Hand-over note, visit to a builder of potting lines for nurseries

They want a parallel (delta-type) picking robot on its own stand, with belt conveying for the work. It moves young plants from trays into larger pots. It will be shown at trade fairs, then used by small growers. They expect to take 50 a year. It is a middle-priced machine: cost matters, but it must look finished.

**The work**
- Trays of 324 x 228 mm hold twelve 6 cm pots, three rows of four, pitch 84 x 72 mm. Every cell must be reached.
- The plants go into 11 cm pots, 86 mm high, anywhere in a 350 mm stretch of the pot line, within 2 mm of centre. Each can be turned 40° either way.
- Trays and pots must advance independently, at 0.15 m/s or more, with up to 5 kg on each line. The carrying surface is 810 mm above the floor, to meet their benches.
- Payload is 1 kg. Fairs compare pickers by the standard cycle (25 mm up, 305 across, 25 down, and back): 100 a minute with 1 kg.

**The place**
- Indoors, up to 30 °C, with dry compost dust and damp wiping but no hosing.
- Floor space is 1.8 x 1.8 m, including all that moves. It goes through a 2.1 m high door in one piece.
- At most 350 kg, for their tail lift.
- The front and both ends stay open for loading and for the public.
- Supply is 230 V single phase, 16 A, and air at 6 bar.

**Safety**
- Emergency stop to IEC 60204-1. The arms must not drop when power goes.
- A trapped person must be freed with the mains off.
- The grower adds the guard; we must accept its interlock.

**Our side**
We are a sheet-metal and machining shop that buys in its motors. We cannot lay up composites, and this volume will carry one small plastic mould at most.

# The design

**What the arms must do**

1. **Load.** Platform, gripper and knuckles should weigh about 1.4 kg, to be weighed. With 1 kg of payload at 5 g that is 2.4 x 49 = 118 N. If one arm took it all at right angles, its shoulder would need 118 x 0.295 = 35 Nm, plus what the arm itself needs.

2. **Four arms, and no turning shaft.** A three-armed delta needs a fourth motor and a telescopic shaft to turn the plant. Between a point straight under the head and the far tray cell that shaft would stretch from 354 to 545 mm, with its slide in compost dust. Four arms give three movements and the turn from four fixed drives. Each arm's rods end on a knuckle that pivots 80 mm from the platform's centre. Four short links keep the knuckles parallel, and so the platform level.

3. **Reach.** The shoulders stand at x ±115 and y ±280 mm from the head's centre, 1,403 mm up. Arms are 295 mm long and rods 550 mm. At the farthest cell the most stretched elbow opens to 104°, against a limit of 120°. Rods of 450 mm would open it to 133°.

**Holding the head over an open line**

4. **One rear column and a boom.** A portal would put tall posts at the front corners, where people load and watch. The column is folded from 3 mm steel, 340 mm wide, and 560 mm deep at the foot and 230 at the top. It also houses most of the electrics. The boom is a 4 mm steel channel, and carries the head's centre 425 mm in front of the column.

5. **A base that reaches out under the head.** The front feet stand 215 mm ahead of the head's centre. The deck is 4 mm sheet with bent skirts over three box tubes. Its top weighs 32 kg; in 10 mm plate it would weigh 80 kg.

6. **Two belts.** One wide belt would tie trays to pots. Two belts, each 300 mm wide with its own geared motor, inverter and sensor, advance separately. They slide on stainless beds. Crowned rollers centre them, and jack screws at the idler end tension and track them. Guide rails, bent from 3 mm stainless steel, stand behind the pots and behind the trays and set them across the belts.

**Drives that live in the head**

7. **Gearing.** A direct drive would need 34 / 1.25 = 27 times the torque of the small servo motor chosen. That motor drives a 30:1 planetary gearbox: 1.25 x 30 x 0.9 = 34 Nm rated, and 105 Nm is allowed at peak. The gearbox takes 60 and 130 Nm. At 3,500 rpm the arm turns at 700°/s. One arcminute of play is 0.09 mm at the elbow.

8. **Structure.** The axes lean 45° toward the head's middle, so the drives lie up under the boom. Each has a milled aluminium case on a 12 mm seat between two plates, the carrier and the keel. Dowels set the four axes, and their holes keep a position of 0.05 mm.

9. **Heat.** An estimated 113 W per drive, at rated torque and full speed, leaves through lid, case and seat. Metal and a fan-cooled heat sink give off about 3.1 W/K, so the lid stands some 36 K over the hall.

10. **Brakes.** 1.5 Nm on the rotor holds 45 Nm at the arm. If one arm carried the whole loaded platform, with its own 1.8 kg taken at the elbow, it would ask (2.4 + 1.8) x 9.81 x 0.295 = 12 Nm.

**Light arms without a composites shop**

11. **Inner arm.** This is a turned aluminium cone, bonded and pinned to a stub on the milled hub. At peak torque the hollow stub sees 105 x 256 / 295 = 91 Nm on 3,400 mm³, or 27 MPa.

12. **Rods.** These are bought carbon tubes, 12 x 10 mm. With the elbow at 30° and the rods swung 42°, peak torque puts about 0.96 kN on a pair. One tube buckles near 1.7 kN, taking 100 GPa.

13. **Lower joints.** Acetal-lined cups sit on 12 mm balls. Two 41 N springs per pair press each cup on with 2 x 41 x 505 / 550 = 75 N. The platform comes off by unhooking them and pulling off its two air tubes.

14. **Gripper.** A bought pneumatic gripper carries two printed nylon fingers. A V centres the pot, and a lip carries its rim, so lifting doesn't rely on friction.

**Stopping and freeing**

15. **Stop.** Cutting power at speed would make the brakes stop the arms hard, so the stop is category 1. The controller stops along the path in 0.2 s, and a relay removes power after 0.3 s whatever the controller has done. Stop buttons stand at both ends of the line and on the column.

16. **Release.** A held button frees all four brakes from a battery-backed supply.

17. **Cables and hoses.** Power and bus cables climb the column and run through the boom into the head. None of them flexes. Only the gripper's two air tubes move, tied to the front right rod.

**Making 50 a year**

- Stand, boom, brackets and guards: laser-cut and bent steel, with sawn tube; powder coated.
- Head plates: laser-cut aluminium, then reamed and drilled.
- Cases, lids, seats, hangers, hubs, platform: milled 6061.
- Motor housings, shafts, rollers, cones: turned.
- Elbow caps, spring saddles, fingers: printed PA12.
- Drive cover: moulded ABS, 200 a year, the one mould. It has draft, a 2.5 mm shell and one screw in a deep well.
- Bought: motors, gearboxes, brakes, encoders, bearings, belts, gripper, carbon tube, and the electrics except the driver boards, which are made to our own layout.

**Assembly and service**

1. Weld and coat base, trestles, column and boom. Bolt them together, the boom after the conveyors.
2. Build each motor and screw it to its lid. Bolt the gearbox into its case, close the case with lid and motor, add board, leads and cover, and bolt the drive to its seat.
3. Build the conveyors with their guide rails and screw them down, inner side first.
4. Join carrier, hangers, seats, keel and mount. Fit the arms and hang the head.
5. Pin the rods, spring on the platform, wire and pipe.
6. Store each arm's zero against a pin in its case. Test the stop, the release and the earth bonds.

A drive cover comes off under the boom after one screw, so its board can be reached in place.

**Check against the brief**

- All twelve cells: met with the tray as drawn, 9 mm in front of its belt's middle, but the farthest cell then has only 2 mm to spare at the back. So a guide rail holds the tray there, its face 228 / 2 - 9 = 105 mm behind the belt's middle. It is in two pieces, and the sensor looks through the 80 mm between them.
- 350 mm of pot line with 40° of turn: met, with 45° at both ends.
- Placing within 2 mm: to be tested. The sensor finds pots only along the belt, so a second rail sets them across it. It stands behind them at the height of their rims, as their sensor looks from the front, lower down.
- Payload 1 kg: to be tested. By estimate, away from the workspace's corners, the worst pivot bearing sees 1.17 kN at 5 g, against a static rating of 1.37 kN.
- 100 cycles a minute: to be tested. At 120 I estimate 21 Nm rms and 580°/s on a usual path; about one path in seven must run slower.
- Independent lines at 0.15 m/s: met, 0.176 m/s (70 rpm on a 24 mm radius).
- 5 kg a line: met. 8 Nm on 24 mm pulls 333 N. Goods and belt need at most (5 + 2) x 9.81 = 69 N, even at a friction coefficient of 1.
- 810 mm surface: met, 785 + 46 / 2 + 2 = 810 mm.
- Floor space: met without the guard, about 1.56 x 1.57 m of 1.8 x 1.8 m with an arm fully raised. The buyer must say whether the guard counts too.
- Door: height met, 1,865 mm; the opening must also be about 1.45 m wide, so the buyer must be asked for its width.
- Mass: budget 270 kg. The pieces add up to nearer 309 kg, still under 350; to be weighed.
- Open front and ends: met as drawn, with the only column behind the belts. The guard's design must keep room for loading.
- Supply: air at 6 bar is met. Steady running takes 2,700 / 230 = 11.7 A at a power factor of 1, but 16 A at 0.73. The drive supply's factor isn't known, so the current isn't shown to fit; its maker must state it, and it may need correction. The drives' short peaks, up to 134 A at 48 V or 6.4 kW, are to be tested on a 16 A breaker.
- Stop, holding brakes, release and guard socket: provided; stopping time to be tested. The release frees only the arms. Air keeps the gripper shut with the mains off, so it needs a hand valve that vents it, which isn't in the model yet.
- 30 °C hall: lid near 66 °C by estimate, to be tested.
- Dust and wiping: to be tested. The elbow and pivot bearings are sealed, but the head's fans let dust in, so the head needs cleaning. Filter mats cover the door's slots from inside, as mains terminals lie behind them. The mats need changing, and the column's heat behind them is to be tested.
- Middle price: not costed. Parts and hours must be priced for 50 a year, and the buyer asked for a target.

**Trade-offs I accept**

- The robot can't lift a plant over its neighbours, so trays are emptied row by row from the front.
- With pots 200 mm apart the belt brings at most 53 a minute, however fast the arms cycle.
- A 5 g stop in the workspace's corner, with the tool fully turned, could exceed bearing ratings by about 13%. As 5 / 1.13 = 4.4 g, the controller must ramp its stops there to 4 g, and its starts too, as they load the bearings alike. Its limits in the model don't include this yet.
- If power failed at full speed, the brakes alone would stop the arms at about 11 g. So a mains monitor trips the stop within 0.05 s, and a buffer on the 24 V supply lets the controller stop the arms along their path first. That takes up to 24 x 4.2 x 0.35 = 35 J, and the buffer gives 24 x 5 x 0.5 = 60 J. At peak draw the 48 V would not last: its 100 mF hold 0.1 x 48² / 2 = 115 J, and 6.4 kW takes 320 J in 0.05 s. The brakes then stop the arms hard, with some 1.17 x 11 / 5 = 2.6 kN on a pivot bearing rated 1.37 kN. This stays open: the 48 V needs a larger store, to be sized and tested before release, and the elbow bearings must be checked.
- The guard's distance must allow for the 0.3 s and the brakes' own time after it, to be measured. For fairs we must bring a guard ourselves.

**What comes next**

The guard for fairs is still missed, and isn't in the model below. Its distance from the arms has to be worked out from the measured stopping time, and then its frame, its panels and a door with an interlock. It must be ready before the first show.

design.py (build123d, millimetres) builds the pieces and their assembly, and ends with product, the parts list, where each made piece names the folder of its shop programs. Its other words: bodies: what moves as one, the first standing still; joins: how the copies of a body hold; joints: a tree, each at 0 in the pose drawn; stops: copies that meet at the end of a range; loops: pins that close a linkage; couples: gears, screws, belts and cables; springs: their two ends; cables: drawn only; order: each copy with the way it comes from, and how far; show: about six seconds of the product at work; yearly: how many are made in a year; spec: the ratings, loads, sizes and flows of such a product; drives: what moves each axis; tools: tool points with their payload; tolerances: datums, sizes and fits that matter, by piece. Part 1 of 5:

FILE: design.py
"""Four-armed parallel picker with tilted drives, on a stand with two belt conveyors."""

import math
from collections import defaultdict, namedtuple

from build123d import *


# ---------------------------------------------------------------- axes and links
HEAD_Y, SHOULDER_Z = 385, 1403
SHOULDER_X, SHOULDER_Y = 115, 280
TILT, SWIVEL = 45, 15
ARM, ROD, ROD_GAP = 295, 550, 68
ARM_UP, ARM_DOWN = 55, -105  # the shoulders' limits from level
ELBOW_SHUT, ELBOW_TIGHT, ELBOW_OPEN, SWING_TIGHT, SWING, TURN = 30, 37, 120, 42, 47, 45  # the controller's limits; under ELBOW_TIGHT the rods swing less
WORK_X, WORK_Y, WORK_Y0, WORK_Y1, WORK_Z0, WORK_Z1, COLUMN_GAP = 450, 300, 170, 665, 925, 1100, 20  # its oval fence round the platform, and what it leaves between rods and column
PLATFORM_AT = Vector(12, HEAD_Y, 1042)
PIVOT_R, PIVOT_ANGLE, KNUCKLE_REACH = 80, 60, 23  # vertical pivots in the platform
LIMBS = {"front left": (-1, -1), "front right": (1, -1), "rear left": (-1, 1), "rear right": (1, 1)}

# ---------------------------------------------------------------- base and trestles
BASE_W, BASE_L, DECK_Z, SKIRT_H, DECK_T = 730, 1420, 190, 145, 4
POST, POST_WALL, POST_R, POST_FOOT, TRESTLE_Z, TRESTLE_L = 50, 4, 6, 50, 680, 826
POST_X = BASE_W / 2 - DECK_T - POST / 2
POST_YS = (DECK_T + POST / 2, DECK_T + TRESTLE_L - POST / 2)
FRONT_BOLT_ZS, SIDE_BOLT_ZS = (92, 145), (109, 162)
SLEEVE_D, SLEEVE_WALL = 16, 2.5  # the bolts clamp these, and not the hollow post
CROSS_W, CROSS_H, CROSS_WALL, CROSS_L, CROSS_YS = 60, 120, 4, 712, (170, 900, 1300)
FOOT_X, FOOT_PLATE, FOOT_PLATE_T = 320, 44, 12
CLIP_W, CLIP_T = 48, 4
BOND_X, BOND_Y, BOND_Z, DECK_EARTH_AT = 300, 900, 290, (-100, 900)  # earth studs on deck and trestles

# ---------------------------------------------------------------- column and boom
COLUMN_W, COLUMN_SIDE_X, COLUMN_Y, COLUMN_T, COLUMN_LEG, COLUMN_LIP = 340, 160, 810, 3, 40, 20
COLUMN_FOOT_D, COLUMN_TOP_D, END_PLATE_T = 560, 230, 10
BOOM_Z = 1690
COLUMN_Z0, COLUMN_Z1 = DECK_Z + END_PLATE_T, BOOM_Z - END_PLATE_T
CROSS_Z, CROSS_HALF, CROSS_BAR, WINDOW_R, PANEL_T = 1110, 130, 36, 9, 3  # the four windows of the column
COLUMN_BOLT_X, BOLT_PAD, BOLT_PAD_T = 195, 44, 12  # tapped pads on both flanks of two cross members
COLUMN_BOLTS = [(side * COLUMN_BOLT_X, y + flank * (CROSS_W + BOLT_PAD) / 2) for side in (-1, 1) for y in CROSS_YS[1:] for flank in (-1, 1)]
DOOR_T, DOOR_SCREW_X, DOOR_SCREWS, DOOR_EARTH_AT = 2, 147, (70, 525, 980, 1435), (90, 90)
RISER_Y, RISER_D, AIR_Z, GLAND_Z, GLAND_XS = 935, 70, 255, 236, (-110, -70, -30, 30, 70, 110)  # cable ways
RISER_HOLES = {"power": (8, -8, 14), "bus": (-9, -8, 8), "air": (20, 10, 6), "valve": (-20, 10, 5)}  # x, y and diameter in the roof's seal
SOCKET_AT = (1050, 915)  # y, z
STOP_AT, RESET_AT, RELEASE_AT, ISOLATOR_AT, GUARD_AT = (1000, 1180), (940, 1180), (940, 1110), (1000, 1075), (1060, 960)  # in the right side
SIDE_INVERTER_AT, SIDE_GLANDS = (1060, 560), [(1010, 420), (1060, 420)]  # the rear belt's inverter on the right side
BOOM_W, BOOM_T, BOOM_LEAN, BOOM_Y0, BOOM_Y1, BOOM_H0, BOOM_H1, BOOM_LIP = 320, 4, 8, 154, 1035, 94, 177, 32
BOOM_WINDOWS = [[(1000, 22), (985, 146), (765, 22)], [(880, 131), (625, 107), (640, 18)],
                [(605, 22), (590, 106), (470, 22)], [(460, 88), (222, 64), (222, 30), (375, 30)]]  # y, and up the side
BOOM_FRONT_W, BOOM_FRONT_T, BOOM_PORTS = 274, 3, ((-9, 50), (9, 52))
BOOM_BOLT_X, BOOM_BOLT_YS = 105, (875, 995)
BOOM_BOLTS = [(side * BOOM_BOLT_X, y) for side in (-1, 1) for y in BOOM_BOLT_YS]
BAR_L, BAR_W, BAR_T = 296, 40, 10  # bars across the boom's floor take the bolts' load to its sides
DUCT_W, DUCT_H, DUCT_Y0, DUCT_Y1 = 220, 70, 615, 845  # bridge over the cables
RACK_W, RACK_Z0, RACK_Z1, RACK_T, RACK_OFF = 276, 275, 1050, 4, 25  # equipment plate
RACK_SCREWS = [(side * (RACK_W / 2 - 12), z) for side in (-1, 1) for z in (RACK_Z0 + 13, CROSS_Z - CROSS_HALF - 48)]
LUG, LUG_T, EARTH_AT, LUG_REACH = 14, 3, (132, 218), 18
UNITS = {"Drive supply": (-70, 465, 127, 278, 130), "Controller": (-70, 780, 110, 170, 60), "Logic supply": (75, 825, 97, 129, 32),
         "Safety relay": (14, 660, 23, 100, 114), "Contactor": (57, 660, 45, 80, 86), "Contactor 2": (108, 660, 45, 80, 86), "Mains filter": (40, 510, 52, 85, 40),
         "Breaker": (105, 510, 36, 85, 70), "Mains terminals": (70, 375, 90, 50, 42),
         "Stop fuses": (6, 790, 36, 80, 60), "Release supply": (0, 985, 150, 90, 70),
         "Mains monitor": (76.5, 510, 17.5, 90, 65), "Buffer": (106, 995, 54, 78, 70)}  # x, z, width, height, depth

# ---------------------------------------------------------------- head
MOUNT_T, MOUNT_W, MOUNT_HALF, MOUNT_WING, MOUNT_PLUG_X, DROP_D = 20, 86, 236, 120, 32, 40
SPINE_BOLTS, WING_BOLTS = [(0, -200), (0, 200)], [(-100, 0), (100, 0)]
MOUNT_BOLTS = SPINE_BOLTS + WING_BOLTS
SPINE_W, HANGER_T, HANGER_YS, HANGER_PORT_Y, HANGER_PORT_D = 77, 10, (-205, -90, 90, 205), 42, 26
HANGER_X = (SPINE_W - HANGER_T) / 2
CARRIER_Z, CARRIER_T, CARRIER_HALF, KEEL_T, KEEL_HALF = 1525, 15, 255, 10, 198
CARRIER_LAND, KEEL_LAND = 5.5, 10  # from the seats' screws to the plate's side
KEEL_PORT_D, KEEL_PORT_Y = 16, -120  # the gripper's tubes leave here
HANGER_Z0, HANGER_Z1 = CARRIER_Z + CARRIER_T, BOOM_Z - MOUNT_T
HANGER_PORT_Z = (HANGER_Z0 + HANGER_Z1) / 2
SEAT_T, SEAT_BACK, SEAT_TOP_SCREWS, SEAT_LOW_SCREWS = 12, -132, (-25, -100), (-78, -112)
SEAT_SCREWS, SEAT_DOWELS = [(y, z) for y in (-12, 38) for z in (41, 59)], [(2, 50), (24, 50)]
SEAT_TOP_DOWELS, SEAT_LOW_DOWEL, HANGER_DOWEL_YS = (-37, -88), -95, (-150, 150)  # they fix each shoulder's axis in the head
COOLER_X, COOLER_W, COOLER_L, COOLER_FAN, COOLER_LUG, COOLER_PORT_D = -94, 50, 75, 15, 12, 40  # a heat sink with its fan stands on each seat, over a port in the keel
NOSE_T, NOSE_TOP_Y, NOSE_KNEE_Y, NOSE_KNEE_Z, NOSE_CHIN_Y, NOSE_CHIN_W, NOSE_LIP = 1.5, 238, 273, 1461, 213, 102, 30
NOSE_SCREW_Z, KEEL_SCREWS = 1565, [(-18, 190), (18, 190)]
NOSE_PORTS = {"Air coupling": [(-14, 1648), (14, 1648)], "Air inlet": [(-12, 1600), (12, 1600)], "Silencer": [(0, 1510)]}
PORT_D = {"Air coupling": 12, "Air inlet": 12, "Silencer": 8}  # bulkhead fittings for 6 mm tube have M12 x 1
HEAD_UNITS = {"Valve": (-120, 18, 70, 36), "Bus terminals": (125, 50, 110, 30)}  # y, width, length, height

# ---------------------------------------------------------------- drive: z along the shoulder's axis, from the arm's middle
CASE_HALF, CROWN_Y, CASE_BACK, CASE_BACK_R, CASE_EDGE, CASE_Z0, CASE_Z1, LID_Z1 = 64, 63, -62, 40, 2, 32, 84, 94
BOSS_Z, BOSS_D, BOSS_BORE, FLOOR_Z, CROWN_FLOOR_Z = 27, 62, 52, 35.5, 38
ZERO_PIN_AT, ZERO_PIN_D = (0, -52), 6  # the arm is laid against a pin in this hole when its zero is stored
LID_SCREWS, LID_INSET, LID_EDGE = [(side * x, y) for side in (-1, 1) for x, y in ((46, -42), (52, 30), (38, 99))], 3.5, 1
GEARBOX_RATIO, GEARBOX_PILOT, GEARBOX_D, GEARBOX_PCD = 30, 80, 106, 96
GEARBOX_Z0, GEARBOX_SEAT_Z, GEARBOX_FLANGE_T, GEARBOX_Z1 = 36, 70, 8, 89
OUTPUT_D, OUTPUT_PCD, OUTPUT_BORE, OUTPUT_PIN = 50, 40, 25, 6  # flange to ISO 9409-1-40, with seven M6
MOTOR_D, MOTOR_PCD, MOTOR_PILOT, MOTOR_FLOOR, MOTOR_Z1, SHIELD_Z1 = 86, 77.5, 50, 112, 152, 160
STATOR_D, STATOR_Z0, STACK_L, WINDING_HEAD, ROTOR_D, ROTOR_L, ROTOR_BORE = 69, 118, 21, 4, 41, 22, 14
STACK_Z = STATOR_Z0 + STACK_L / 2
ROTOR_Z0, ROTOR_Z1 = STACK_Z - ROTOR_L / 2, STACK_Z + ROTOR_L / 2  # the magnets are centred on the stack, and cover it
SHIELD_Z0, ROTOR_END, LEAD_ANGLE, LEAD_W, LEAD_Z = 149, 181, 65, 8, 144.5  # the motor's lead leaves by a slot in its housing
BRAKE_D, BRAKE_H, BRAKE_PCD, ENCODER_D, ENCODER_H, ENCODER_FOOT = 56, 18, 48, 36, 22, 2
BOARD_HALF, BOARD_BACK, BOARD_T, THERMAL_T, BOARD_POST = 58, -33, 1.6, 0.5, 80  # the board's origin is the crown's centre
BOARD_SCREWS = [(side * x, y) for side in (-1, 1) for x, y in ((53, -7), (26, 46))]
BOARD_PLUGS = {"supply": (48.5, -19.5, 4.5), "motor": (0, 46, 28), "control": (-46, -26.5, 7), "encoder": (-20.5, -15.5, 5), "brake": (-31.5, -19.5, 7), "winding": (-9, -12.5, 5)}  # x, y, height
PIN_ROOMS, PIN_ROOM_DEPTH = {"supply": (20, 13), "motor": (38, 13)}, 4  # under the two plugs whose pins pass through the board
BOARD_Z = LID_Z1 + THERMAL_T
COVER_WALL, COVER_EDGE, COVER_FLAT = 2.5, 6, 9  # the crown is flattened toward the top
COVER_ROWS = [(CASE_Z1, 64, 63, -62, 40), (135, 62, 64, -58, 39), (246, 53, 66, -8, 30)]  # z, half width, crown's centre, back, its radius
DRIVE_CABLE_D, NOTCH_X, NOTCH_W, NOTCH_Z, NOTCH_TOP = 11, 29, 16, 101, 110  # the drive's one cable enters under the cover's rim
PRELOAD_T = 1  # a wave washer loads the rotor's bearings

# ---------------------------------------------------------------- arm, rods and platform
HUB_D, HUB_Z0, HUB_Z1, HUB_CAP_T, HUB_BLEND = 56, -30, 26, 8, 3
HUB_SPIGOT, SPIGOT_PLAY, HUB_COUNTERBORE = 4, 0.1, (11, 7)
TUBE_D0, TUBE_D1, TUBE_X0, CONE_X0, TUBE_X1 = 44, 28, 34, 50, ARM + 15
STUB_D, STUB_L, STUB_BORE, STUB_ROOT, BOND_LINE, ARM_PIN_X, ARM_PIN_L = 34, 55, 20, 1.5, 0.1, 70, 40  # the cone is bonded and pinned on a stub of the hub
NECK_D, NECK_X0, NECK_X1, NECK_BLEND = 18, ARM - 44, ARM - 33, 4  # a slim neck and eye under the cap let the rods swing past
EYE_D, EYE_HALF, CAP_R, CAP_WALL, CAP_ANGLE, CAP_SEAT = 32, 9.5, 42, 2, 68, 22.5
CAP_NOTCH_R = 12  # notches in the cap's rim, in which the forks swing
TONGUE_T, TONGUE_Z, TONGUE_EDGE, ELBOW_HALF, PIN_D, BUSH_D, SHIM_T = 6, 20, 0.6, 40, 4, 5.5, 0.5
CIRCLIP_GROOVE, CIRCLIP_D, CIRCLIP_T, CIRCLIP_MOUTH = 9, 18.5, 1.1, 7.6  # DIN 6799
ROD_D, ROD_BORE, FORK_D, FORK_SLOT, FORK_THROAT, FORK_Z, CUP_Z, STEM_L = 12, 10, 13, 6.2, 16, 21, 52, 25
BALL_D, CUP_D, CUP_FLAT = 12, 20, 23
BALL_PLAY, LINER_D, LINER_RIM, LINER_SKIRT, LINER_TIGHT = 0.12, 15, 3, 1.5, 0.05  # pressed in, the liner leaves the ball 0.07 of its play
SADDLE_Z, SADDLE_D, SADDLE_L, SADDLE_EYE = 58, 16, 12, 12
CUP_PIN_Z, CUP_PIN_D, CUP_PIN_L, CUP_PIN_NECK, CUP_SPRING_Y, CUP_HOOK = 45, 4, 28, 3, 11.5, 2.5  # from the ball
TIE_ZS, TUBES_OFF = (120, 290, 460), 8  # the gripper's tubes follow one rod
TUBES_LOOP = 92  # they arch this high over the gripper, and so stay slack as the rod swings
ROD_SPRING, CUP_SPRING = (10, 1, 20, 37), (9, 1.2, 26, 39)  # diameter, wire, coils, free length
PLATFORM_T, PLATFORM_W, PLATFORM_L, PLATFORM_EYE, PLATFORM_TAPER = 14, 76, 96, 14.5, 88
PIVOT_T, PIVOT_STEP_Y = 30, 50  # the platform's ends are thicker, and set each pivot's two bearings 23 apart
KNUCKLE_BAR, KNUCKLE_TOP, KNUCKLE_FOOT, KNUCKLE_X0, KNUCKLE_WEB, KNUCKLE_X1 = 19, 24.5, 23, -10, 16, 29
KNUCKLE_LAND, KNUCKLE_COVE = 19.5, 8.5  # at this height the studs' seats curve into the lugs
PIVOT_SPRING_T, KNUCKLE_EDGE, KNUCKLE_RELIEF = 0.6, 0.8, 2  # a disc spring under the upper lug, as fitted; the lugs' lead-in; room for the lower cup
SIDE_CRANK, CROSS_CRANK = 22, 18  # four links on these cranks keep the knuckles parallel, and so the platform level
LINK_W, LINK_T, LINK_EYE, LINK_BOW, LINK_BORE, LINK_PIN, LINK_FLANGE = 9, 4, 12, 9, 7, 5, 1
LINK_BOW_W, LINK_BLEND = 14, 20
GRIPPER_W, GRIPPER_D, GRIPPER_TOP, GRIPPER_SCREW_X, JAW_Z, JAW_X0, JAW_X1, JAW_W, JAW_H = 44, 28, 28, 32, -25, 22, 44, 20, 14
JAW_OPEN, JAW_SHUT = -6, 4  # each jaw's travel
FINGER_W, FINGER_TIP_Z, FINGER_X, FINGER_TIP_T, FINGER_TAB, FINGER_SKIN = 26, -108, 32, 4, 8, 2.4
FINGER_VEE, LIP, LIP_T = 20, 2.5, 3  # the flanks of the V that centres a pot, and the lip under its rim
FINGER_SCREWS = [(side * 5, JAW_Z - 9) for side in (-1, 1)]  # y, z

# ---------------------------------------------------------------- conveyors: the origin is in the middle, at the rollers' height
RAIL_W, RAIL_H, RAIL_L, RAIL_YS = 40, 80, 1000, (65, 426, 787)
RAIL_TOP, RAIL_SLOT_ZS = TRESTLE_Z + RAIL_H, (TRESTLE_Z + 20, TRESTLE_Z + 60)
MIDDLE_L, MIDDLE_Y, MIDDLE_TOP = 1380, RAIL_YS[1] + RAIL_W / 2, TRESTLE_Z + RAIL_W  # the middle rail lies flat, 40 under the returning belts
STOP_TAB_W, STOP_TAB_L, STOP_TAB_H, STOP_X, STOP_Z, STOP_SCREW_X = 64, 85, 65, 740, 690, 672  # a stop button stands out at each end of the line, where it is loaded
SLOT_W, SLOT_LIP, SLOT_ROOM, SLOT_DEPTH = 8.2, 3, 14, 10
CONVEYOR_Z, CONVEYOR_OFF, FRAME_HALF, BELT_W, BELT_T = 785, 171, 158, 300, 2
ROLLER_X, ROLLER_D, JOURNAL_D = 725, 46, 12
ROLLER_HALF, ROLLER_FLAT, ROLLER_CROWN = 155, 75, 0.4  # both rollers fall off toward their ends, which centres the belt
SHAFT_D, SHAFT_L, SHAFT_TIGHT, SHAFT_PIN_L = 20, 50, 0.04, 40  # the drive roller's steel shaft
SIDE_W, SIDE_H, SIDE_L, BED_T, BED_LIP, BED_SCREW_XS = 20, 40, 1380, 2, 33, (-475, -275, -75, 75, 275, 475)
PLATE_T, PLATE_H, PLATE_X0, PLATE_NOSE, PLATE_SCREW_XS = 12, 44, -87, 8, (-70, -50)  # from the roller, outward
TAKE_UP, PLATE_WAIST, PLATE_HEEL = 5, 7, 6  # slots, and a waist in which a spanner reaches the screws between the two conveyors
JACK_L, JACK_H, JACK_WALL, JACK_FOOT, JACK_Z, JACK_GAP, JACK_SCREW_L = 30, 24, 10, 4.5, 7.5, 8, 50  # the belts' take-up
GUARD_W, GUARD_H, GUARD_X, GUARD_T, GUARD_OFF, GUARD_SCREW = 140, 238, 38, 1.5, 35, (60, -95)
PULLEY_D, PULLEY_W, PULLEY_OFF, PULLEY_CENTRES, PULLEY_LEAN, TOOTHED_T, GUARD_GAP = 37, 16, 6, 150, 15, 3, 3
GUARD_TOP = PULLEY_D / 2 + TOOTHED_T + GUARD_GAP + GUARD_T
WORM_AT = (PULLEY_CENTRES * math.sin(math.radians(PULLEY_LEAN)), -PULLEY_CENTRES * math.cos(math.radians(PULLEY_LEAN)))
WORM_PILOT, WORM_PCD, WORM_SLIDE = 50, 68, 2  # the gearmotor slides in slots to tighten its belt
BRACKET_X, BRACKET_W, BRACKET_T, BRACKET_H, BRACKET_L = 350, 45, 3, 37, 50
BRACKET_SLIDE, INNER_SHIFT, INNER_L = 4, 30, 24  # the outer brackets' slots take up the frame's scatter; the inner ones stand staggered between the conveyors
JOINER_XS, JOINER_PITCH, JOINER_ZS, JOINER_D = (-138, 280), 18, (-12, 15), 3  # two groups of four small holes in each side rail
SENSOR_X, SENSOR_Z, SENSOR_OFF, SENSOR_PITCH, SENSOR_PLATE_W, TAPPED_T = 48, 44, -9, 25, 26, 4
INVERTER_X0, INVERTER_X1, INVERTER_H, INVERTER_D, INVERTER_CAP, INVERTER_FINS, INVERTER_LUG, INVERTER_SCREW_X = -555, -330, 105, 90, 15, 40, 35, -297
POT_XS, POT_Y, TRAY_AT, TRAY_PITCH = (-493, -179, 225, 643), 338, (23, 588), (84, 72)
TRAY_FLOOR, TRAY_H, PLANT_RIM_Z = 2, 36, 40
BELT_Z = CONVEYOR_Z + ROLLER_D / 2 + BELT_T
GUIDE_LIP, GUIDE_WEB, GUIDE_LEG = 16, 12, 40  # the rails that set pots and trays across their belts
GUIDES = {"Pot rail": (POT_Y + 54, RAIL_YS[1] - CONVEYOR_OFF + FRAME_HALF, BELT_Z + 86, 1360, (-520, 0, 520), (0,)),
          "Tray rail": (TRAY_AT[1] + 1.5 * TRAY_PITCH[1] + 6, RAIL_YS[1] + CONVEYOR_OFF + FRAME_HALF, BELT_Z + TRAY_H - 2, 600, (-150, 150), (-380, 300))}  # y of its face and of its seat, top, length, legs, and the middle of each copy

# ---------------------------------------------------------------- standard parts
PITCH = {3: 0.5, 4: 0.7, 5: 0.8, 6: 1.0, 8: 1.25, 10: 1.5, 12: 1.75}
CLEAR = {3: 3.4, 4: 4.5, 5: 5.5, 6: 6.6, 8: 9, 10: 11}
BEARINGS = {"6001": (12, 17.1, 28, 8), "6000": (10, 15.1, 26, 8), "6900": (10, 13.8, 22, 6), "608": (8, 12.5, 22, 7)}  # ISO 15
KEYS = {"Rotor key": (3, 3, 1.8, 12), "Pulley key": (4, 4, 2.5, 14)}  # DIN 6885: width, height, depth in the shaft, length
FLANGES = {"608": (25, 1.5), "6900": (25, 1.5)}  # of the flanged sizes: diameter, width
PROUD = {"608": 0.5}  # how far an extended inner ring stands out on each side
SEAT = {size: outside - 0.01 for size, (_, _, outside, _) in BEARINGS.items()}  # M7, pressed
FREE_SEAT = {size: outside + 0.01 for size, (_, _, outside, _) in BEARINGS.items()}  # H7, slides
JOURNAL = {size: bore + 0.01 for size, (bore, _, _, _) in BEARINGS.items()}  # m5, pressed
CLINCH_HOLE = 6.4  # for a self-clinching nut M5
DOWEL_TIGHT = 0.02  # the reamer's undersize for a pressed m6 dowel
DOWEL_SLIP_D, DOWEL_ZONE = 5.05, 0.05  # the reamer for the hole that slips over a 5 m6 dowel, and the position that all dowel holes keep
LEAD_IN, REAM_LEAD_IN = 0.5, 0.3
X, Y, Z = Vector(1, 0, 0), Vector(0, 1, 0), Vector(0, 0, 1)


# ================================================================ features that many pieces share
def sin(angle):
    return math.sin(math.radians(angle))


def cos(angle):
    return math.cos(math.radians(angle))


def tan(angle):
    return math.tan(math.radians(angle))


def circle_of(d, count=4, start=45, about=(0, 0)):
    """Points of a bolt circle."""
    return [(about[0] + d / 2 * cos(start + k * 360 / count), about[1] + d / 2 * sin(start + k * 360 / count)) for k in range(count)]


def spot(at, up=Z, x=None):
    return Plane(origin=at, z_dir=up, x_dir=x).location


def outline(points, radius=0):
    """A polygon as a face; a third number on a point is that corner's own radius."""
    face = Face(Wire.make_polygon([p[:2] for p in points]))
    face = face if face.normal_at().Z > 0 else -face
    for p in points:
        if r := (p[2] if len(p) > 2 else radius):
            face = face.fillet_2d(r, [min(face.vertices(), key=lambda v: (Vector(v) - Vector(p[:2])).length)])
    return face


def panel(x0, x1, y0, y1, radius=0):
    return outline([(x0, y0), (x1, y0), (x1, y1), (x0, y1)], radius)


def block(x0, x1, y0, y1, z0, z1, radius=0, mode=Mode.ADD):
    extrude(Pos(0, 0, z0) * panel(x0, x1, y0, y1, radius), z1 - z0, dir=Z, mode=mode)


def barrel(d, z0, z1, at=(0, 0), mode=Mode.ADD):
    with Locations((*at, (z0 + z1) / 2)):
        Cylinder(d / 2, abs(z1 - z0), mode=mode)


def pierce(points, d):
    """Round holes in the open sketch."""
    with Locations(*points):
        Circle(d / 2, mode=Mode.SUBTRACT)


def stepped(start, *steps, inside=False, edge=LEAD_IN):
    """The line (radius, z) of a shaft or bore, from (diameter, z where it ends); each edge that stands out gets a lead-in."""
    way, line = (-1 if inside else 1), []
    for k, (d, end) in enumerate(steps):
        rises = [way * (d - steps[n][0]) / 2 if 0 <= n < len(steps) else 2 * edge for n in (k - 1, k + 1)]
        a, b = (min(edge, rise * 0.6) if rise > 0 else 0 for rise in rises)
        line += [(d / 2 - way * a, start), (d / 2, start + a)] if a else [(d / 2, start)]
        line += [(d / 2, end - b), (d / 2 - way * b, end)] if b else [(d / 2, end)]
        start = end
    return line


def section(outside, inside=None):
    """The half section of a round piece, to be revolved about Z."""
    inside = inside or [(0, outside[0][1]), (0, outside[-1][1])]
    return Face(Wire.make_polygon([(r, 0, z) for r, z in [*outside, *inside[::-1]]]))


Bore = namedtuple("Bore", "at along d depth kind blind", defaults=("drill", False))  # kind: drill, ream, tap or sink (for a countersunk screw of size d)


def tapped(at, along, d, depth, blind=True):
    return Bore(Vector(at), Vector(along), d, depth, "tap", blind)


def dowel_seat(at, along, d=5, depth=8):
    """A blind hole that grips its dowel."""
    return Bore(Vector(at), Vector(along), d - DOWEL_TIGHT, depth, "ream", True)


def drill_depth(bore):
    """How deep the drill's full diameter goes."""
    return bore.depth + (0 if not bore.blind else 2 * PITCH[bore.d] if bore.kind == "tap" else 1 if bore.kind == "ream" else 0)


def drill(bores):
    """Cuts these holes in the open part."""
    cuts = []
    for b in bores:
        r, deep = b.d / 2, drill_depth(b)
        core = {"tap": r - PITCH.get(b.d, 0) / 2, "ream": r - 0.03}.get(b.kind, r)
        line = [(r, -1), (r, b.depth)]
        if b.kind == "sink":  # ISO 10642
            head, r = 1.12 * b.d, CLEAR[b.d] / 2
            line = [(head, -1), (head, 0), (r, head - r), (r, b.depth)]
        if b.kind == "ream":
            line = [(r + REAM_LEAD_IN, -1), (r + REAM_LEAD_IN, 0), (r, REAM_LEAD_IN), (r, b.depth)]
        if deep > b.depth:
            line += [(core, b.depth), (core, deep)]
        cuts.append(spot(b.at, b.along) * Solid.revolve(section(line, [(0, -1), (0, deep + 0.6 * core * b.blind)]), 360, Axis.Z))
    add(cuts, mode=Mode.SUBTRACT)


def key_plane(key, d, z):
    """The floor of a keyseat in the +x side of a shaft."""
    return Plane(origin=(d / 2 - KEYS[key][2], 0, z), x_dir=Z, z_dir=X)


def key_face(key):
    with BuildSketch() as face:
        SlotOverall(KEYS[key][3], KEYS[key][0])
    return face.sketch


def keyseat(key, d, z):
    extrude(key_plane(key, d, z) * key_face(key), KEYS[key][1], mode=Mode.SUBTRACT)


def keyway_top(key, d):
    return d / 2 - KEYS[key][2] + KEYS[key][1] + 0.3


def keyway(key, d, z0, z1):
    block(0, keyway_top(key, d), -KEYS[key][0] / 2, KEYS[key][0] / 2, z0, z1, mode=Mode.SUBTRACT)


# Sheet metal: a flat, its thickness (also the inner radius of its bends), its bends (from, to, angle), a point that stays flat, where the flat lies, and its drilled holes.
Sheet = namedtuple("Sheet", "flat t bends base place bores", defaults=((), (0, 0), Plane.XY, ()))
K_FACTOR = 0.38


def allowance(t, angle=90):
    return math.radians(abs(angle)) * t * (1 + K_FACTOR)


def setback(t, angle=90):
    """How much nearer than the outer corner a bend's middle line lies, in the flat."""
    return 2 * t * tan(abs(angle) / 2) - allowance(t, angle) / 2


def fold(sheet):
    """Adds the sheet to the open part: its flat panels, and a curved strip for each bend."""
    t, zones = sheet.t, []
    for a, b, angle in sheet.bends:
        a, b = Vector(a), Vector(b)
        across = (b - a).normalized().cross(Z) * allowance(t, angle) / 2
        zones.append((Face(Wire.make_polygon([a - across, b - across, b + across, a + across])), across, angle))
    flat = sheet.flat.faces()[0]
    panels = (flat - [zone for zone, _, _ in zones]).faces() if zones else [flat]
    under = lambda point: next(k for k, face in enumerate(panels) if face.is_inside(point))
    places, solids = {under(sheet.base) if zones else 0: sheet.place.location}, []
    strips = [(strip, across, angle) for zone, across, angle in zones for strip in (flat & zone).faces()]
    while strips:
        strip, across, angle = strips.pop(0)
        mid = strip.center()
        across = across if under(mid - across * 1.01) in places else -across
        if (parent := under(mid - across * 1.01)) not in places:
            strips.append((strip, across, angle))
            continue
        along = across.normalized().cross(Z) * math.copysign(1, angle)
        centre = mid - across + Z * (2 * t if angle > 0 else -t)
        ends = [mid - across + along * (side * strip.area / across.length / 4) for side in (-1, 1)]
        start = Face(Wire.make_polygon([*ends, ends[1] + Z * t, ends[0] + Z * t]))
        solids.append(places[parent] * Solid.revolve(start, abs(angle), Axis(centre, along)))
        places[under(mid + across * 1.01)] = places[parent] * Pos(centre) * Location((0, 0, 0), tuple(along), abs(angle)) * Pos(-centre - across * 2)
    add(solids + [places[k] * Solid.extrude(face, Z * t) for k, face in enumerate(panels)])
    if sheet.bores:
        drill(sheet.bores)


def from_sheet(sheet):
    with BuildPart() as piece:
        fold(sheet)
    return piece.part


# ================================================================ the limbs' geometry
Limb = namedtuple("Limb", "shoulder axis out up hand")


def limb_of(name):
    """axis: up the drive; out: level, along the arm; up: toward the drive's crown."""
    sx, sy = LIMBS[name]
    axis = Vector(sx * sin(TILT) * sin(SWIVEL), -sy * sin(TILT) * cos(SWIVEL), cos(TILT))
    out = Vector(sx * cos(SWIVEL), sy * sin(SWIVEL), 0)
    return Limb(Vector(sx * SHOULDER_X, HEAD_Y + sy * SHOULDER_Y, SHOULDER_Z), axis, out, axis.cross(out) * sx * sy, sx * sy)


def pivot_of(name, turn=0):
    sx, sy = LIMBS[name]
    return Vector(sx * PIVOT_R * cos(PIVOT_ANGLE), sy * PIVOT_R * sin(PIVOT_ANGLE), 0).rotate(Axis.Z, turn)


def arm_angle(name, platform=PLATFORM_AT, turn=0):
    """How far above level this arm stands when the platform is there."""
    limb = limb_of(name)
    to = platform + pivot_of(name, turn) + limb.out * KNUCKLE_REACH - limb.shoulder
    a, b = to.dot(limb.out), to.dot(limb.up)
    return math.degrees(math.atan2(a, -b) + math.acos((ARM**2 + to.length**2 - ROD**2) / (2 * ARM * math.hypot(a, b)))) - 90


def elbow_of(name, platform=PLATFORM_AT, turn=0):
    limb, angle = limb_of(name), arm_angle(name, platform, turn)
    return limb.shoulder + (limb.out * cos(angle) + limb.up * sin(angle)) * ARM


def limb_is_free(name, platform, turn):
    """Shoulder, elbow and swing are within their limits, and both rods stand off the column."""
    limb, elbow = limb_of(name), elbow_of(name, platform, turn)
    rod = platform + pivot_of(name, turn) + limb.out * KNUCKLE_REACH - elbow
    opening, swing = (limb.shoulder - elbow).get_angle(rod - limb.axis * rod.dot(limb.axis)), abs(90 - rod.get_angle(limb.axis))
    points = [elbow + rod * (k / ROD) + limb.axis * (side * ROD_GAP / 2) for side in (-1, 1) for k in range(0, ROD, 5)]
    gap = min(math.hypot(max(abs(p.X) - COLUMN_W / 2, 0), max(COLUMN_Y - p.Y, 0)) for p in points) - ROD_D / 2
    return (ARM_DOWN <= arm_angle(name, platform, turn) <= ARM_UP and ELBOW_SHUT <= opening <= ELBOW_OPEN
            and swing <= (SWING_TIGHT if opening < ELBOW_TIGHT else SWING) and gap >= COLUMN_GAP)


def off_rails(y, z, turn):
    """The open fingers pass over both guide rails, or stand clear in front or behind."""
    reach = (JAW_X1 + FINGER_TAB - JAW_OPEN) * sin(abs(turn)) + FINGER_W / 2 * cos(turn)
    return all(z + FINGER_TIP_Z >= top + 2 or y + reach <= face - 2 or y - reach >= seat + 8 for face, seat, top, *_ in GUIDES.values())


def allowed(x, y, z, turn=0):
    """The controller tests each point of a path so, and refuses the move if one fails. The fence keeps the fingers off belts and sensors, and ends 5 behind the tray's back row."""
    fenced = math.hypot(x / WORK_X, (y - HEAD_Y) / WORK_Y) <= 1 and WORK_Y0 <= y <= WORK_Y1 and WORK_Z0 <= z <= WORK_Z1 and abs(turn) <= TURN
    return fenced and off_rails(y, z, turn) and all(limb_is_free(name, Vector(x, y, z), turn) for name in LIMBS)


def shoulders_for(x, y, z, turn=0):
    assert allowed(x, y, z, turn)
    return {f"{name} shoulder": round(arm_angle(name, Vector(x, y, z), turn) - arm_angle(name), 2) for name in LIMBS}


# ================================================================ base and trestles
def sheet_deck():
    t, back, zone = DECK_T, setback(DECK_T), allowance(DECK_T) / 2
    side, front, rear, skirt = BASE_W / 2 - back, back, BASE_L - back, SKIRT_H - back
    post_in, post_end = POST_X - POST / 2 - 1, POST_YS[0] + POST / 2 + 1
    with BuildSketch() as flat:
        add(panel(-side + zone, side - zone, front + zone, rear - zone))
        add([panel(-post_in, post_in, front - zone, front + zone), panel(-side + 2 * zone, side - 2 * zone, rear - zone, rear + zone)])
        add([panel(-BASE_W / 2, BASE_W / 2, front - skirt, front - zone, 2), panel(-BASE_W / 2, BASE_W / 2, rear + zone, rear + skirt, 2)])
        for s in (-1, 1):
            add([panel(s * (side - zone), s * (side + zone), post_end, rear - 2 * zone), panel(s * (side + zone), s * (side + skirt), t + 0.5, BASE_L - t - 0.5, 2)])
            for y in POST_YS:  # the posts pass through the deck
                add(panel(s * post_in, s * (side + zone), max(y - POST / 2 - 1, front + zone), y + POST / 2 + 1), mode=Mode.SUBTRACT)
            pierce([(s * POST_X, front - (DECK_Z - z - back)) for z in FRONT_BOLT_ZS], CLEAR[10])
            pierce([(s * (side + DECK_Z - z - back), y) for z in SIDE_BOLT_ZS for y in POST_YS], CLEAR[10])
        pierce(COLUMN_BOLTS, CLEAR[10])
    bends = [((s * side, post_end), (s * side, rear - 2 * zone), -90) for s in (-1, 1)]
    bends += [((-post_in, front), (post_in, front), -90), ((-side + 2 * zone, rear), (side - 2 * zone, rear), -90)]
    return Sheet(flat.sketch, t, bends, (0, BASE_L / 2), Plane.XY.offset(DECK_Z - t))


def make_deck():
    return from_sheet(sheet_deck())


def box_tube(w, h, wall):
    with BuildSketch() as tube:
        RectangleRounded(w, h, POST_R)
        RectangleRounded(w - 2 * wall, h - 2 * wall, POST_R - wall, mode=Mode.SUBTRACT)
    return tube.sketch


CROSS_BORES = [Bore(Vector(s * FOOT_X, 0, -CROSS_H / 2), Z, 14, CROSS_WALL + 1) for s in (-1, 1)]


def make_cross_member():
    with BuildPart() as member:
        extrude(Plane.YZ * box_tube(CROSS_W, CROSS_H, CROSS_WALL), CROSS_L / 2, both=True)
        drill(CROSS_BORES)
    return member.part


def sheet_foot_plate():
    return Sheet(panel(-FOOT_PLATE / 2, FOOT_PLATE / 2, -FOOT_PLATE / 2, FOOT_PLATE / 2, 6), FOOT_PLATE_T, bores=[tapped((0, 0, 0), Z, 12, FOOT_PLATE_T, False)])


def make_foot_plate():
    return from_sheet(sheet_foot_plate())


def sheet_bolt_pad():
    return Sheet(panel(-BOLT_PAD / 2, BOLT_PAD / 2, -BOLT_PAD / 2, BOLT_PAD / 2, 6), BOLT_PAD_T, bores=[tapped((0, 0, 0), Z, 10, BOLT_PAD_T, False)])


def make_bolt_pad():
    return from_sheet(sheet_bolt_pad())


POST_BORES = [Bore(Vector(0, -POST / 2, z), Y, SLEEVE_D + 0.1, POST) for z in FRONT_BOLT_ZS] + [Bore(Vector(-POST / 2, 0, z), X, SLEEVE_D + 0.1, POST) for z in SIDE_BOLT_ZS]


def make_post():
    with BuildPart() as post:
        extrude(Plane.XY.offset(POST_FOOT) * box_tube(POST, POST, POST_WALL), TRESTLE_Z - POST_FOOT)
        split(bisect_by=Plane((0, 0, TRESTLE_Z - POST / 2), z_dir=(0, 1, 1)), keep=Keep.BOTTOM)
        drill(POST_BORES)
    return post.part


def make_post_sleeve():
    with BuildPart() as sleeve:
        Cylinder(SLEEVE_D / 2, POST)
        Cylinder(SLEEVE_D / 2 - SLEEVE_WALL, POST, mode=Mode.SUBTRACT)
    return sleeve.part


def make_beam():
    with BuildPart() as beam:
        extrude(Plane.XZ * box_tube(POST, POST, POST_WALL), TRESTLE_L / 2, both=True)
        for s in (-1, 1):
            split(bisect_by=Plane((0, s * (TRESTLE_L - POST) / 2, 0), z_dir=(0, s, -1)), keep=Keep.BOTTOM)
    return beam.part


def sheet_rail_clip():
    slot = RAIL_SLOT_ZS[0] - TRESTLE_Z
    with BuildSketch() as flat:
        add(outline([(-CLIP_W / 2, 0), (CLIP_W / 2, 0), (CLIP_W / 2, 4), (0, slot + 16, 8), (-CLIP_W / 2, 4)]))
        add(outline([(-17, 4), (17, 4), (10.5, 12.5), (-10.5, 12.5)], 1.5), mode=Mode.SUBTRACT)
        pierce([(0, slot)], CLEAR[6])
    return Sheet(flat.sketch, CLIP_T, place=Plane.XZ)


def make_rail_clip():
    return from_sheet(sheet_rail_clip())


# ================================================================ column
COLUMN_H = COLUMN_Z1 - COLUMN_Z0
BACK_LEAN = math.degrees(math.atan2(COLUMN_FOOT_D - COLUMN_TOP_D, COLUMN_H))
BACK_L = COLUMN_H / cos(BACK_LEAN)
BACK = Plane((0, COLUMN_Y + COLUMN_FOOT_D, COLUMN_Z0), x_dir=-X, z_dir=(0, cos(BACK_LEAN), sin(BACK_LEAN)))  # the sloping rear face; its y runs up the slope
FRONT = Plane((0, COLUMN_Y, 0), x_dir=-X, z_dir=Y)  # its y is the height
SIDE_INVERTER = Plane((COLUMN_SIDE_X, *SIDE_INVERTER_AT), x_dir=Z, z_dir=X)
INVERTER_LUGS = [(INVERTER_LUG, side * (INVERTER_X1 - INVERTER_X0 + LUG) / 2) for side in (-1, 1)]


def sheet_column_front():
    lean = math.degrees(math.atan2(COLUMN_W / 2 - COLUMN_SIDE_X, COLUMN_LEG))
    back, leg = setback(COLUMN_T, 90 + lean), COLUMN_LEG / cos(lean)
    bend = COLUMN_W / 2 - back
    apex = CROSS_BAR / 2 / sin(45)
    with BuildSketch() as flat:
        add(panel(-bend - leg + back, bend + leg - back, COLUMN_Z0, COLUMN_Z1))
        window = outline([(apex, 0), (CROSS_HALF, apex - CROSS_HALF), (CROSS_HALF, CROSS_HALF - apex)], WINDOW_R)
        add([Pos(0, CROSS_Z) * Rot(0, 0, 90 * k) * window for k in range(4)], mode=Mode.SUBTRACT)
        pierce([(x, GLAND_Z) for x in GLAND_XS], 16.5)
        pierce([(0, AIR_Z)], PORT_D["Air coupling"] + 0.5)
    return Sheet(flat.sketch, COLUMN_T, [((s * bend, COLUMN_Z0), (s * bend, COLUMN_Z1), 90 + lean) for s in (-1, 1)], (0, 600), FRONT)


def make_column_front():
    return from_sheet(sheet_column_front())


def sheet_column_side(side):
    t, back, zone = COLUMN_T, setback(COLUMN_T), allowance(COLUMN_T) / 2
    at = lambda up, out: (COLUMN_Y + COLUMN_FOOT_D - up * sin(BACK_LEAN) + out * cos(BACK_LEAN), COLUMN_Z0 + up * cos(BACK_LEAN) + out * sin(BACK_LEAN))
    edge, lip, front = -back - zone, COLUMN_LIP - 2 * back, COLUMN_Y + COLUMN_LEG
    shift = -edge * tan(BACK_LEAN)
    with BuildSketch() as flat:
        add(outline([(front, COLUMN_Z0), at(shift, edge), at(20, edge), (*at(20, lip), 3), (*at(BACK_L - 20, lip), 3), at(BACK_L - 20, edge), at(BACK_L + shift, edge), (front, COLUMN_Z1)]))
        pierce([SOCKET_AT] if side < 0 else [GUARD_AT, *SIDE_GLANDS], 16.5)
        if side > 0:
            pierce([STOP_AT, RESET_AT, RELEASE_AT, ISOLATOR_AT], 22.5)
    bores = [Bore(BACK.from_local_coords((-side * DOOR_SCREW_X, up, 0)), -BACK.z_dir, CLINCH_HOLE, t) for up in DOOR_SCREWS]
    bores += [tapped(SIDE_INVERTER.from_local_coords(p), -X, 4, t, False) for p in INVERTER_LUGS if side > 0]
    return Sheet(flat.sketch, t, [(at(20, -back), at(BACK_L - 20, -back), -90 * side)], (front + 50, 600), Plane.YZ.offset(side * COLUMN_SIDE_X - t * (side > 0)), bores)


def make_column_side(side):
    return from_sheet(sheet_column_side(side))


def sheet_column_foot():
    with BuildSketch() as flat:
        add(panel(-215, 215, COLUMN_Y - 15, COLUMN_Y + COLUMN_FOOT_D + 25, 12))
        add(panel(-140, 140, COLUMN_Y + 45, COLUMN_Y + COLUMN_FOOT_D - 45, 30), mode=Mode.SUBTRACT)
        pierce(COLUMN_BOLTS, CLEAR[10])
    return Sheet(flat.sketch, END_PLATE_T, place=Plane.XY.offset(DECK_Z))


def make_column_foot():
    return from_sheet(sheet_column_foot())


def sheet_column_top():
    half = [(COLUMN_W / 2, COLUMN_Y, 2 * COLUMN_T), (COLUMN_SIDE_X, COLUMN_Y + COLUMN_LEG, 20), (COLUMN_SIDE_X, COLUMN_Y + COLUMN_TOP_D, 2 * COLUMN_T)]
    with BuildSketch() as flat:
        add(outline(half + [(-x, y, r) for x, y, r in half[::-1]]))
        pierce([(0, RISER_Y)], RISER_D + 3)  # clear of the seal that sits in the boom
    return Sheet(flat.sketch, END_PLATE_T, place=Plane.XY.offset(COLUMN_Z1), bores=[tapped((*p, BOOM_Z), -Z, 10, END_PLATE_T, False) for p in BOOM_BOLTS])


def make_column_top():
    return from_sheet(sheet_column_top())


VENTS = [(0, 220), (0, BACK_L - 220)]  # each has a filter mat behind it


def sheet_door():
    with BuildSketch() as flat:
        add(panel(3 - COLUMN_SIDE_X, COLUMN_SIDE_X - 3, 4, BACK_L - 4, 6))
        pierce([(s * DOOR_SCREW_X, up) for s in (-1, 1) for up in DOOR_SCREWS], CLEAR[5])
        with Locations(*VENTS), GridLocations(110, 18, 2, 6):  # air in at the foot, out at the top
            SlotOverall(90, 6, mode=Mode.SUBTRACT)
    return Sheet(flat.sketch, DOOR_T, place=BACK)


def make_door():
    return from_sheet(sheet_door())


def sheet_column_panel():
    half = CROSS_HALF + 8
    return Sheet(panel(-half, half, CROSS_Z - half, CROSS_Z + half, 8), PANEL_T, place=FRONT.offset(COLUMN_T))


def make_column_panel():
    return from_sheet(sheet_column_panel())


RACK = Plane((0, COLUMN_Y + COLUMN_T + RACK_OFF, 0), x_dir=-X, z_dir=Y)


def lug_points(length):
    return [(0, s * (length + LUG) / 2) for s in (-1, 1)]


def sheet_rack():
    with BuildSketch() as flat:
        add(panel(-RACK_W / 2, RACK_W / 2, RACK_Z0, RACK_Z1, 6))
        pierce(RACK_SCREWS, CLEAR[6])
    bores = [tapped(RACK.from_local_coords((x, z + dz, RACK_T)), -Y, 4, RACK_T, False) for x, z, _, h, _ in UNITS.values() for _, dz in lug_points(h)]
    return Sheet(flat.sketch, RACK_T, place=RACK, bores=bores)


def make_rack():
    return from_sheet(sheet_rack())


# ================================================================ boom
BOOM_ANGLE = 90 + BOOM_LEAN


def boom_height(y):
    return BOOM_H0 + (BOOM_H1 - BOOM_H0) * (y - BOOM_Y0) / (BOOM_Y1 - BOOM_Y0)


def sheet_boom():
    t, back, lip_back = BOOM_T, setback(BOOM_T, BOOM_ANGLE), setback(BOOM_T)
    bend, zone, lip_line = BOOM_W / 2 - back, allowance(t, BOOM_ANGLE) / 2, BOOM_Y0 + lip_back
    start, lip_end = lip_line + allowance(t) / 2, lip_line - BOOM_LIP + lip_back
    with BuildSketch() as flat:
        add([panel(-bend + zone, bend - zone, start, BOOM_Y1), panel(-BOOM_FRONT_W / 2 + 16, BOOM_FRONT_W / 2 - 16, BOOM_Y0, start)])
        for s in (-1, 1):
            at = lambda y, up: (s * (bend + up - back), y)
            add(outline([at(start, back - zone), at(BOOM_Y1, back - zone), (*at(BOOM_Y1, BOOM_H1), 4), at(start, BOOM_H0), at(lip_end, BOOM_H0), at(lip_end, 16), at(start, 16)]))
            add([outline([at(*p) for p in window], 5) for window in BOOM_WINDOWS], mode=Mode.SUBTRACT)
        pierce(BOOM_BOLTS + [(x, HEAD_Y + y) for x, y in MOUNT_BOLTS], CLEAR[10])
        pierce([(0, RISER_Y)], RISER_D)
        pierce([(0, HEAD_Y)], DROP_D)
    bends = [((s * (bend + 16 - back), lip_line), (s * (bend + BOOM_H0 - back), lip_line), 90) for s in (-1, 1)]
    bends += [((s * bend, start), (s * bend, BOOM_Y1), BOOM_ANGLE) for s in (-1, 1)]
    return Sheet(flat.sketch, t, bends, (0, 700), Plane.XY.offset(BOOM_Z))


def make_boom():
    return from_sheet(sheet_boom())


def sheet_boom_bar():
    with BuildSketch() as flat:
        RectangleRounded(BAR_L, BAR_W, 3)
        pierce([(s * BOOM_BOLT_X, 0) for s in (-1, 0, 1)], CLEAR[10])
    return Sheet(flat.sketch, BAR_T)


def make_boom_bar():
    return from_sheet(sheet_boom_bar())


def sheet_boom_front():
    with BuildSketch() as flat:
        add(panel(-BOOM_FRONT_W / 2, BOOM_FRONT_W / 2, 0, BOOM_H0 - 1, 2))
        pierce(BOOM_PORTS, 11)
    return Sheet(flat.sketch, BOOM_FRONT_T, place=Plane((0, BOOM_Y0, BOOM_Z), x_dir=X, z_dir=-Y))


def make_boom_front():
    return from_sheet(sheet_boom_front())


def sheet_boom_panel():
    y0, y1 = BOOM_Y0 + 45, BOOM_Y1 - 15
    return Sheet(outline([(y0, 12), (y1, 12), (y1, boom_height(y1) - 8), (y0, boom_height(y0) - 8)], 5), PANEL_T)


def make_boom_panel():
    return from_sheet(sheet_boom_panel())


def sheet_duct():
    back = setback(COLUMN_T)
    bend = DUCT_W / 2 - back
    flat = panel(-bend - DUCT_H + back, bend + DUCT_H - back, DUCT_Y0, DUCT_Y1)
    return Sheet(flat, COLUMN_T, [((s * bend, DUCT_Y0), (s * bend, DUCT_Y1), -90) for s in (-1, 1)], (0, DUCT_Y0 + 50), Plane.XY.offset(BOOM_Z + BOOM_T + DUCT_H - COLUMN_T))


def make_duct():
    return from_sheet(sheet_duct())


# ================================================================ the head's frame: x and y from its centre, z from the floor
HANGER_DOWELS = [(side * HANGER_X, y) for side in (-1, 1) for y in HANGER_DOWEL_YS]
MOUNT_PLUGS = [(side * MOUNT_PLUG_X, -MOUNT_HALF, BOOM_Z - MOUNT_T / 2) for side in (-1, 1)]  # two brass screws close spare threads in the mount's front

def sheet_mount():
    w, wing = MOUNT_W / 2, 30
    half = [(w, -MOUNT_HALF, 6), (w, -wing, 12), (MOUNT_WING, -wing, 12), (MOUNT_WING, wing, 12), (w, wing, 12), (w, MOUNT_HALF, 6)]
    with BuildSketch() as flat:
        add(outline(half + [(-x, -y, r) for x, y, r in half]))
        pierce([(0, 0)], DROP_D + 3)  # clear of the bush that sits in the boom
    bores = [tapped((*p, BOOM_Z), -Z, 10, MOUNT_T, False) for p in MOUNT_BOLTS]
    bores += [Bore(Vector(s * HANGER_X, y, BOOM_Z), -Z, 6, MOUNT_T, "sink") for s in (-1, 1) for y in HANGER_YS]
    bores += [Bore(Vector(*p, HANGER_Z1), Z, DOWEL_SLIP_D, MOUNT_T, "ream") for p in HANGER_DOWELS] + [tapped(p, Y, 5, 10) for p in MOUNT_PLUGS]
    return Sheet(flat.sketch, MOUNT_T, place=Plane.XY.offset(HANGER_Z1), bores=bores)


def make_mount():
    return from_sheet(sheet_mount())


NOSE_LEAN = math.degrees(math.atan2(NOSE_KNEE_Y - NOSE_TOP_Y, HANGER_Z1 - NOSE_KNEE_Z))
NOSE = Plane((0, -NOSE_KNEE_Y, NOSE_KNEE_Z), x_dir=X, z_dir=(0, -cos(NOSE_LEAN), sin(NOSE_LEAN)))  # the front face; its y runs up from the knee


def on_nose(x, z, out=0):
    return NOSE.from_local_coords((x, (z - NOSE_KNEE_Z) / cos(NOSE_LEAN), out))


def hanger_face():
    low, high = (NOSE_KNEE_Y - (z - NOSE_KNEE_Z) * tan(NOSE_LEAN) - NOSE_T / cos(NOSE_LEAN) for z in (HANGER_Z0, HANGER_Z1))
    with BuildSketch() as face:
        add(outline([(-low, HANGER_Z0), (low, HANGER_Z0), (high, HANGER_Z1), (-high, HANGER_Z1)]))
        pierce([(s * HANGER_PORT_Y, HANGER_PORT_Z) for s in (-1, 1)], HANGER_PORT_D)
    return face.sketch


def hanger_bores():
    bores = [tapped((0, y, z), way, 6, 18) for y in HANGER_YS for z, way in ((HANGER_Z0, Z), (HANGER_Z1, -Z))]
    bores += [dowel_seat((0, y, z), way) for y in HANGER_DOWEL_YS for z, way in ((HANGER_Z0, Z), (HANGER_Z1, -Z))]
    at, way = on_nose(0, NOSE_SCREW_Z, -NOSE_T), -NOSE.z_dir
    return bores + [tapped((0, s * at.Y, at.Z), (0, s * way.Y, way.Z), 3, 8) for s in (-1, 1)]


def make_hanger():
    with BuildPart() as hanger:
        extrude(Plane.YZ * hanger_face(), HANGER_T / 2, both=True)
        drill(hanger_bores())
    return hanger.part


def beside_drive(name, inward, forward):
    """x, y from the head's centre of a point on the inner side of a drive."""
    limb = limb_of(name)
    point = limb.shoulder - limb.out * inward + (limb.up - limb.axis).normalized() * forward
    return point.X, point.Y - HEAD_Y


def seat_screws(forwards):
    return [beside_drive(name, CASE_HALF + SEAT_T / 2, forward) for name in LIMBS for forward in forwards]


def deck_outline(half, land):
    """The plan of carrier and keel, which follows the four seats."""
    x, y = beside_drive("rear right", CASE_HALF + SEAT_T / 2 - land, SEAT_BACK)
    quarter = [(x, y, 20), (x - (half - y) * tan(SWIVEL), half, 4)]
    half_way = quarter + [(-x, y, r) for x, y, r in quarter[::-1]]
    return outline(half_way + [(-x, -y, r) for x, y, r in half_way])


def sheet_carrier():
    with BuildSketch() as flat:
        add(deck_outline(CARRIER_HALF, CARRIER_LAND))
        pierce([(0, 0)], DROP_D)
        pierce([(0, -NOSE_TOP_Y + 25)], 20)
    bores = [Bore(Vector(*p, HANGER_Z0), -Z, CLEAR[6], CARRIER_T) for p in seat_screws(SEAT_TOP_SCREWS) + [(s * HANGER_X, y) for s in (-1, 1) for y in HANGER_YS]]
    bores += [tapped((0, y + dy, HANGER_Z0), -Z, 4, 9) for y, _, length, _ in HEAD_UNITS.values() for _, dy in lug_points(length)]
    bores += [Bore(Vector(*p, HANGER_Z0), -Z, DOWEL_SLIP_D, CARRIER_T, "ream") for p in HANGER_DOWELS]
    bores += [Bore(Vector(*p, CARRIER_Z), Z, DOWEL_SLIP_D, CARRIER_T, "ream") for p in seat_screws(SEAT_TOP_DOWELS)]
    return Sheet(flat.sketch, CARRIER_T, place=Plane.XY.offset(CARRIER_Z), bores=bores)


def make_carrier():
    return from_sheet(sheet_carrier())


def sheet_keel():
    with BuildSketch() as flat:
        add(deck_outline(KEEL_HALF, KEEL_LAND))
        pierce([beside_drive(name, CASE_HALF + SEAT_T + COOLER_W / 2, COOLER_X) for name in LIMBS], COOLER_PORT_D)
        pierce([(0, 0), (0, KEEL_PORT_Y)], KEEL_PORT_D)
    bores = [Bore(Vector(*p, SHOULDER_Z), Z, 6, KEEL_T, "sink") for p in seat_screws(SEAT_LOW_SCREWS)]
    bores += [tapped((x, s * y, SHOULDER_Z), Z, 4, KEEL_T, False) for x, y in KEEL_SCREWS for s in (-1, 1)]
    bores += [Bore(Vector(*p, SHOULDER_Z + KEEL_T), -Z, DOWEL_SLIP_D, KEEL_T, "ream") for p in seat_screws([SEAT_LOW_DOWEL])]
    return Sheet(flat.sketch, KEEL_T, place=Plane.XY.offset(SHOULDER_Z), bores=bores)


def make_keel():
    return from_sheet(sheet_keel())


def on_seat(y, z):
    """A point of the drive's side, in the seat's frame: x level and outward, y up from the shoulder."""
    return y * cos(TILT) - z * sin(TILT), y * sin(TILT) + z * cos(TILT)


def seat_face():
    top, slope = CARRIER_Z - SHOULDER_Z, (CASE_Z0 + 1) / cos(TILT)
    return outline([(SEAT_BACK, KEEL_T), (KEEL_T - slope, KEEL_T), (7, 7 + slope, 6), (-3, top), (SEAT_BACK, top)])


SEAT_HOLES = [Bore(Vector(*on_seat(*p), SEAT_T / 2), -Z, CLEAR[6], SEAT_T) for p in SEAT_SCREWS] + [Bore(Vector(*on_seat(*p), SEAT_T / 2), -Z, DOWEL_SLIP_D, SEAT_T, "ream") for p in SEAT_DOWELS]
COOLER_Y, COOLER_SCREWS = KEEL_T + 0.5 + COOLER_L / 2, [(side * (COOLER_W + COOLER_LUG) / 2, 0) for side in (-1, 1)]
SEAT_HOLES += [tapped((COOLER_X + x, COOLER_Y + y, SEAT_T / 2), -Z, 4, SEAT_T, False) for x, y in COOLER_SCREWS]
SEAT_TOP_BORES = [tapped((x, CARRIER_Z - SHOULDER_Z, 0), -Y, 6, 18) for x in SEAT_TOP_SCREWS] + [dowel_seat((x, CARRIER_Z - SHOULDER_Z, 0), -Y) for x in SEAT_TOP_DOWELS]
SEAT_LOW_BORES = [tapped((x, KEEL_T, 0), Y, 6, 18) for x in SEAT_LOW_SCREWS] + [dowel_seat((SEAT_LOW_DOWEL, KEEL_T, 0), Y)]


def make_seat():
    with BuildPart() as seat:
        extrude(seat_face(), SEAT_T / 2, both=True)
        drill(SEAT_HOLES + SEAT_TOP_BORES + SEAT_LOW_BORES)
    return seat.part


def sheet_nose(ports):
    t, w, chin_z = NOSE_T, SPINE_W / 2, SHOULDER_Z - NOSE_T
    slope = math.degrees(math.atan2(NOSE_KNEE_Z - chin_z, NOSE_KNEE_Y - NOSE_CHIN_Y))
    knee_angle = 90 + NOSE_LEAN - slope
    knee = setback(t, knee_angle)
    chin = 2 * knee + setback(t, slope) - (NOSE_KNEE_Z - chin_z) / sin(slope)
    under = lambda y: chin + setback(t, slope) - (NOSE_CHIN_Y - y)
    half = [(w, (HANGER_Z1 - NOSE_KNEE_Z) / cos(NOSE_LEAN) - 0.5, 2), (w, knee - 10), (NOSE_CHIN_W / 2, chin + 4), (NOSE_CHIN_W / 2, under(NOSE_CHIN_Y - NOSE_LIP), 4)]
    up = lambda z: (z - NOSE_KNEE_Z) / cos(NOSE_LEAN)
    with BuildSketch() as flat:
        add(outline(half + [(-x, *rest) for x, *rest in half[::-1]]))
        pierce([(s * HANGER_X, up(NOSE_SCREW_Z)) for s in (-1, 1)], CLEAR[3])
        pierce([(x, under(y)) for x, y in KEEL_SCREWS], CLEAR[4])
        for name, places in NOSE_PORTS.items() if ports else ():
            pierce([(x, up(z)) for x, z in places], PORT_D[name] + 0.3)
    bends = [((-NOSE_CHIN_W / 2, chin), (NOSE_CHIN_W / 2, chin), -slope), ((-w, knee), (w, knee), -knee_angle)]
    return Sheet(flat.sketch, t, bends, (0, 70), NOSE.offset(-t))


def make_nose(ports):
    return from_sheet(sheet_nose(ports))
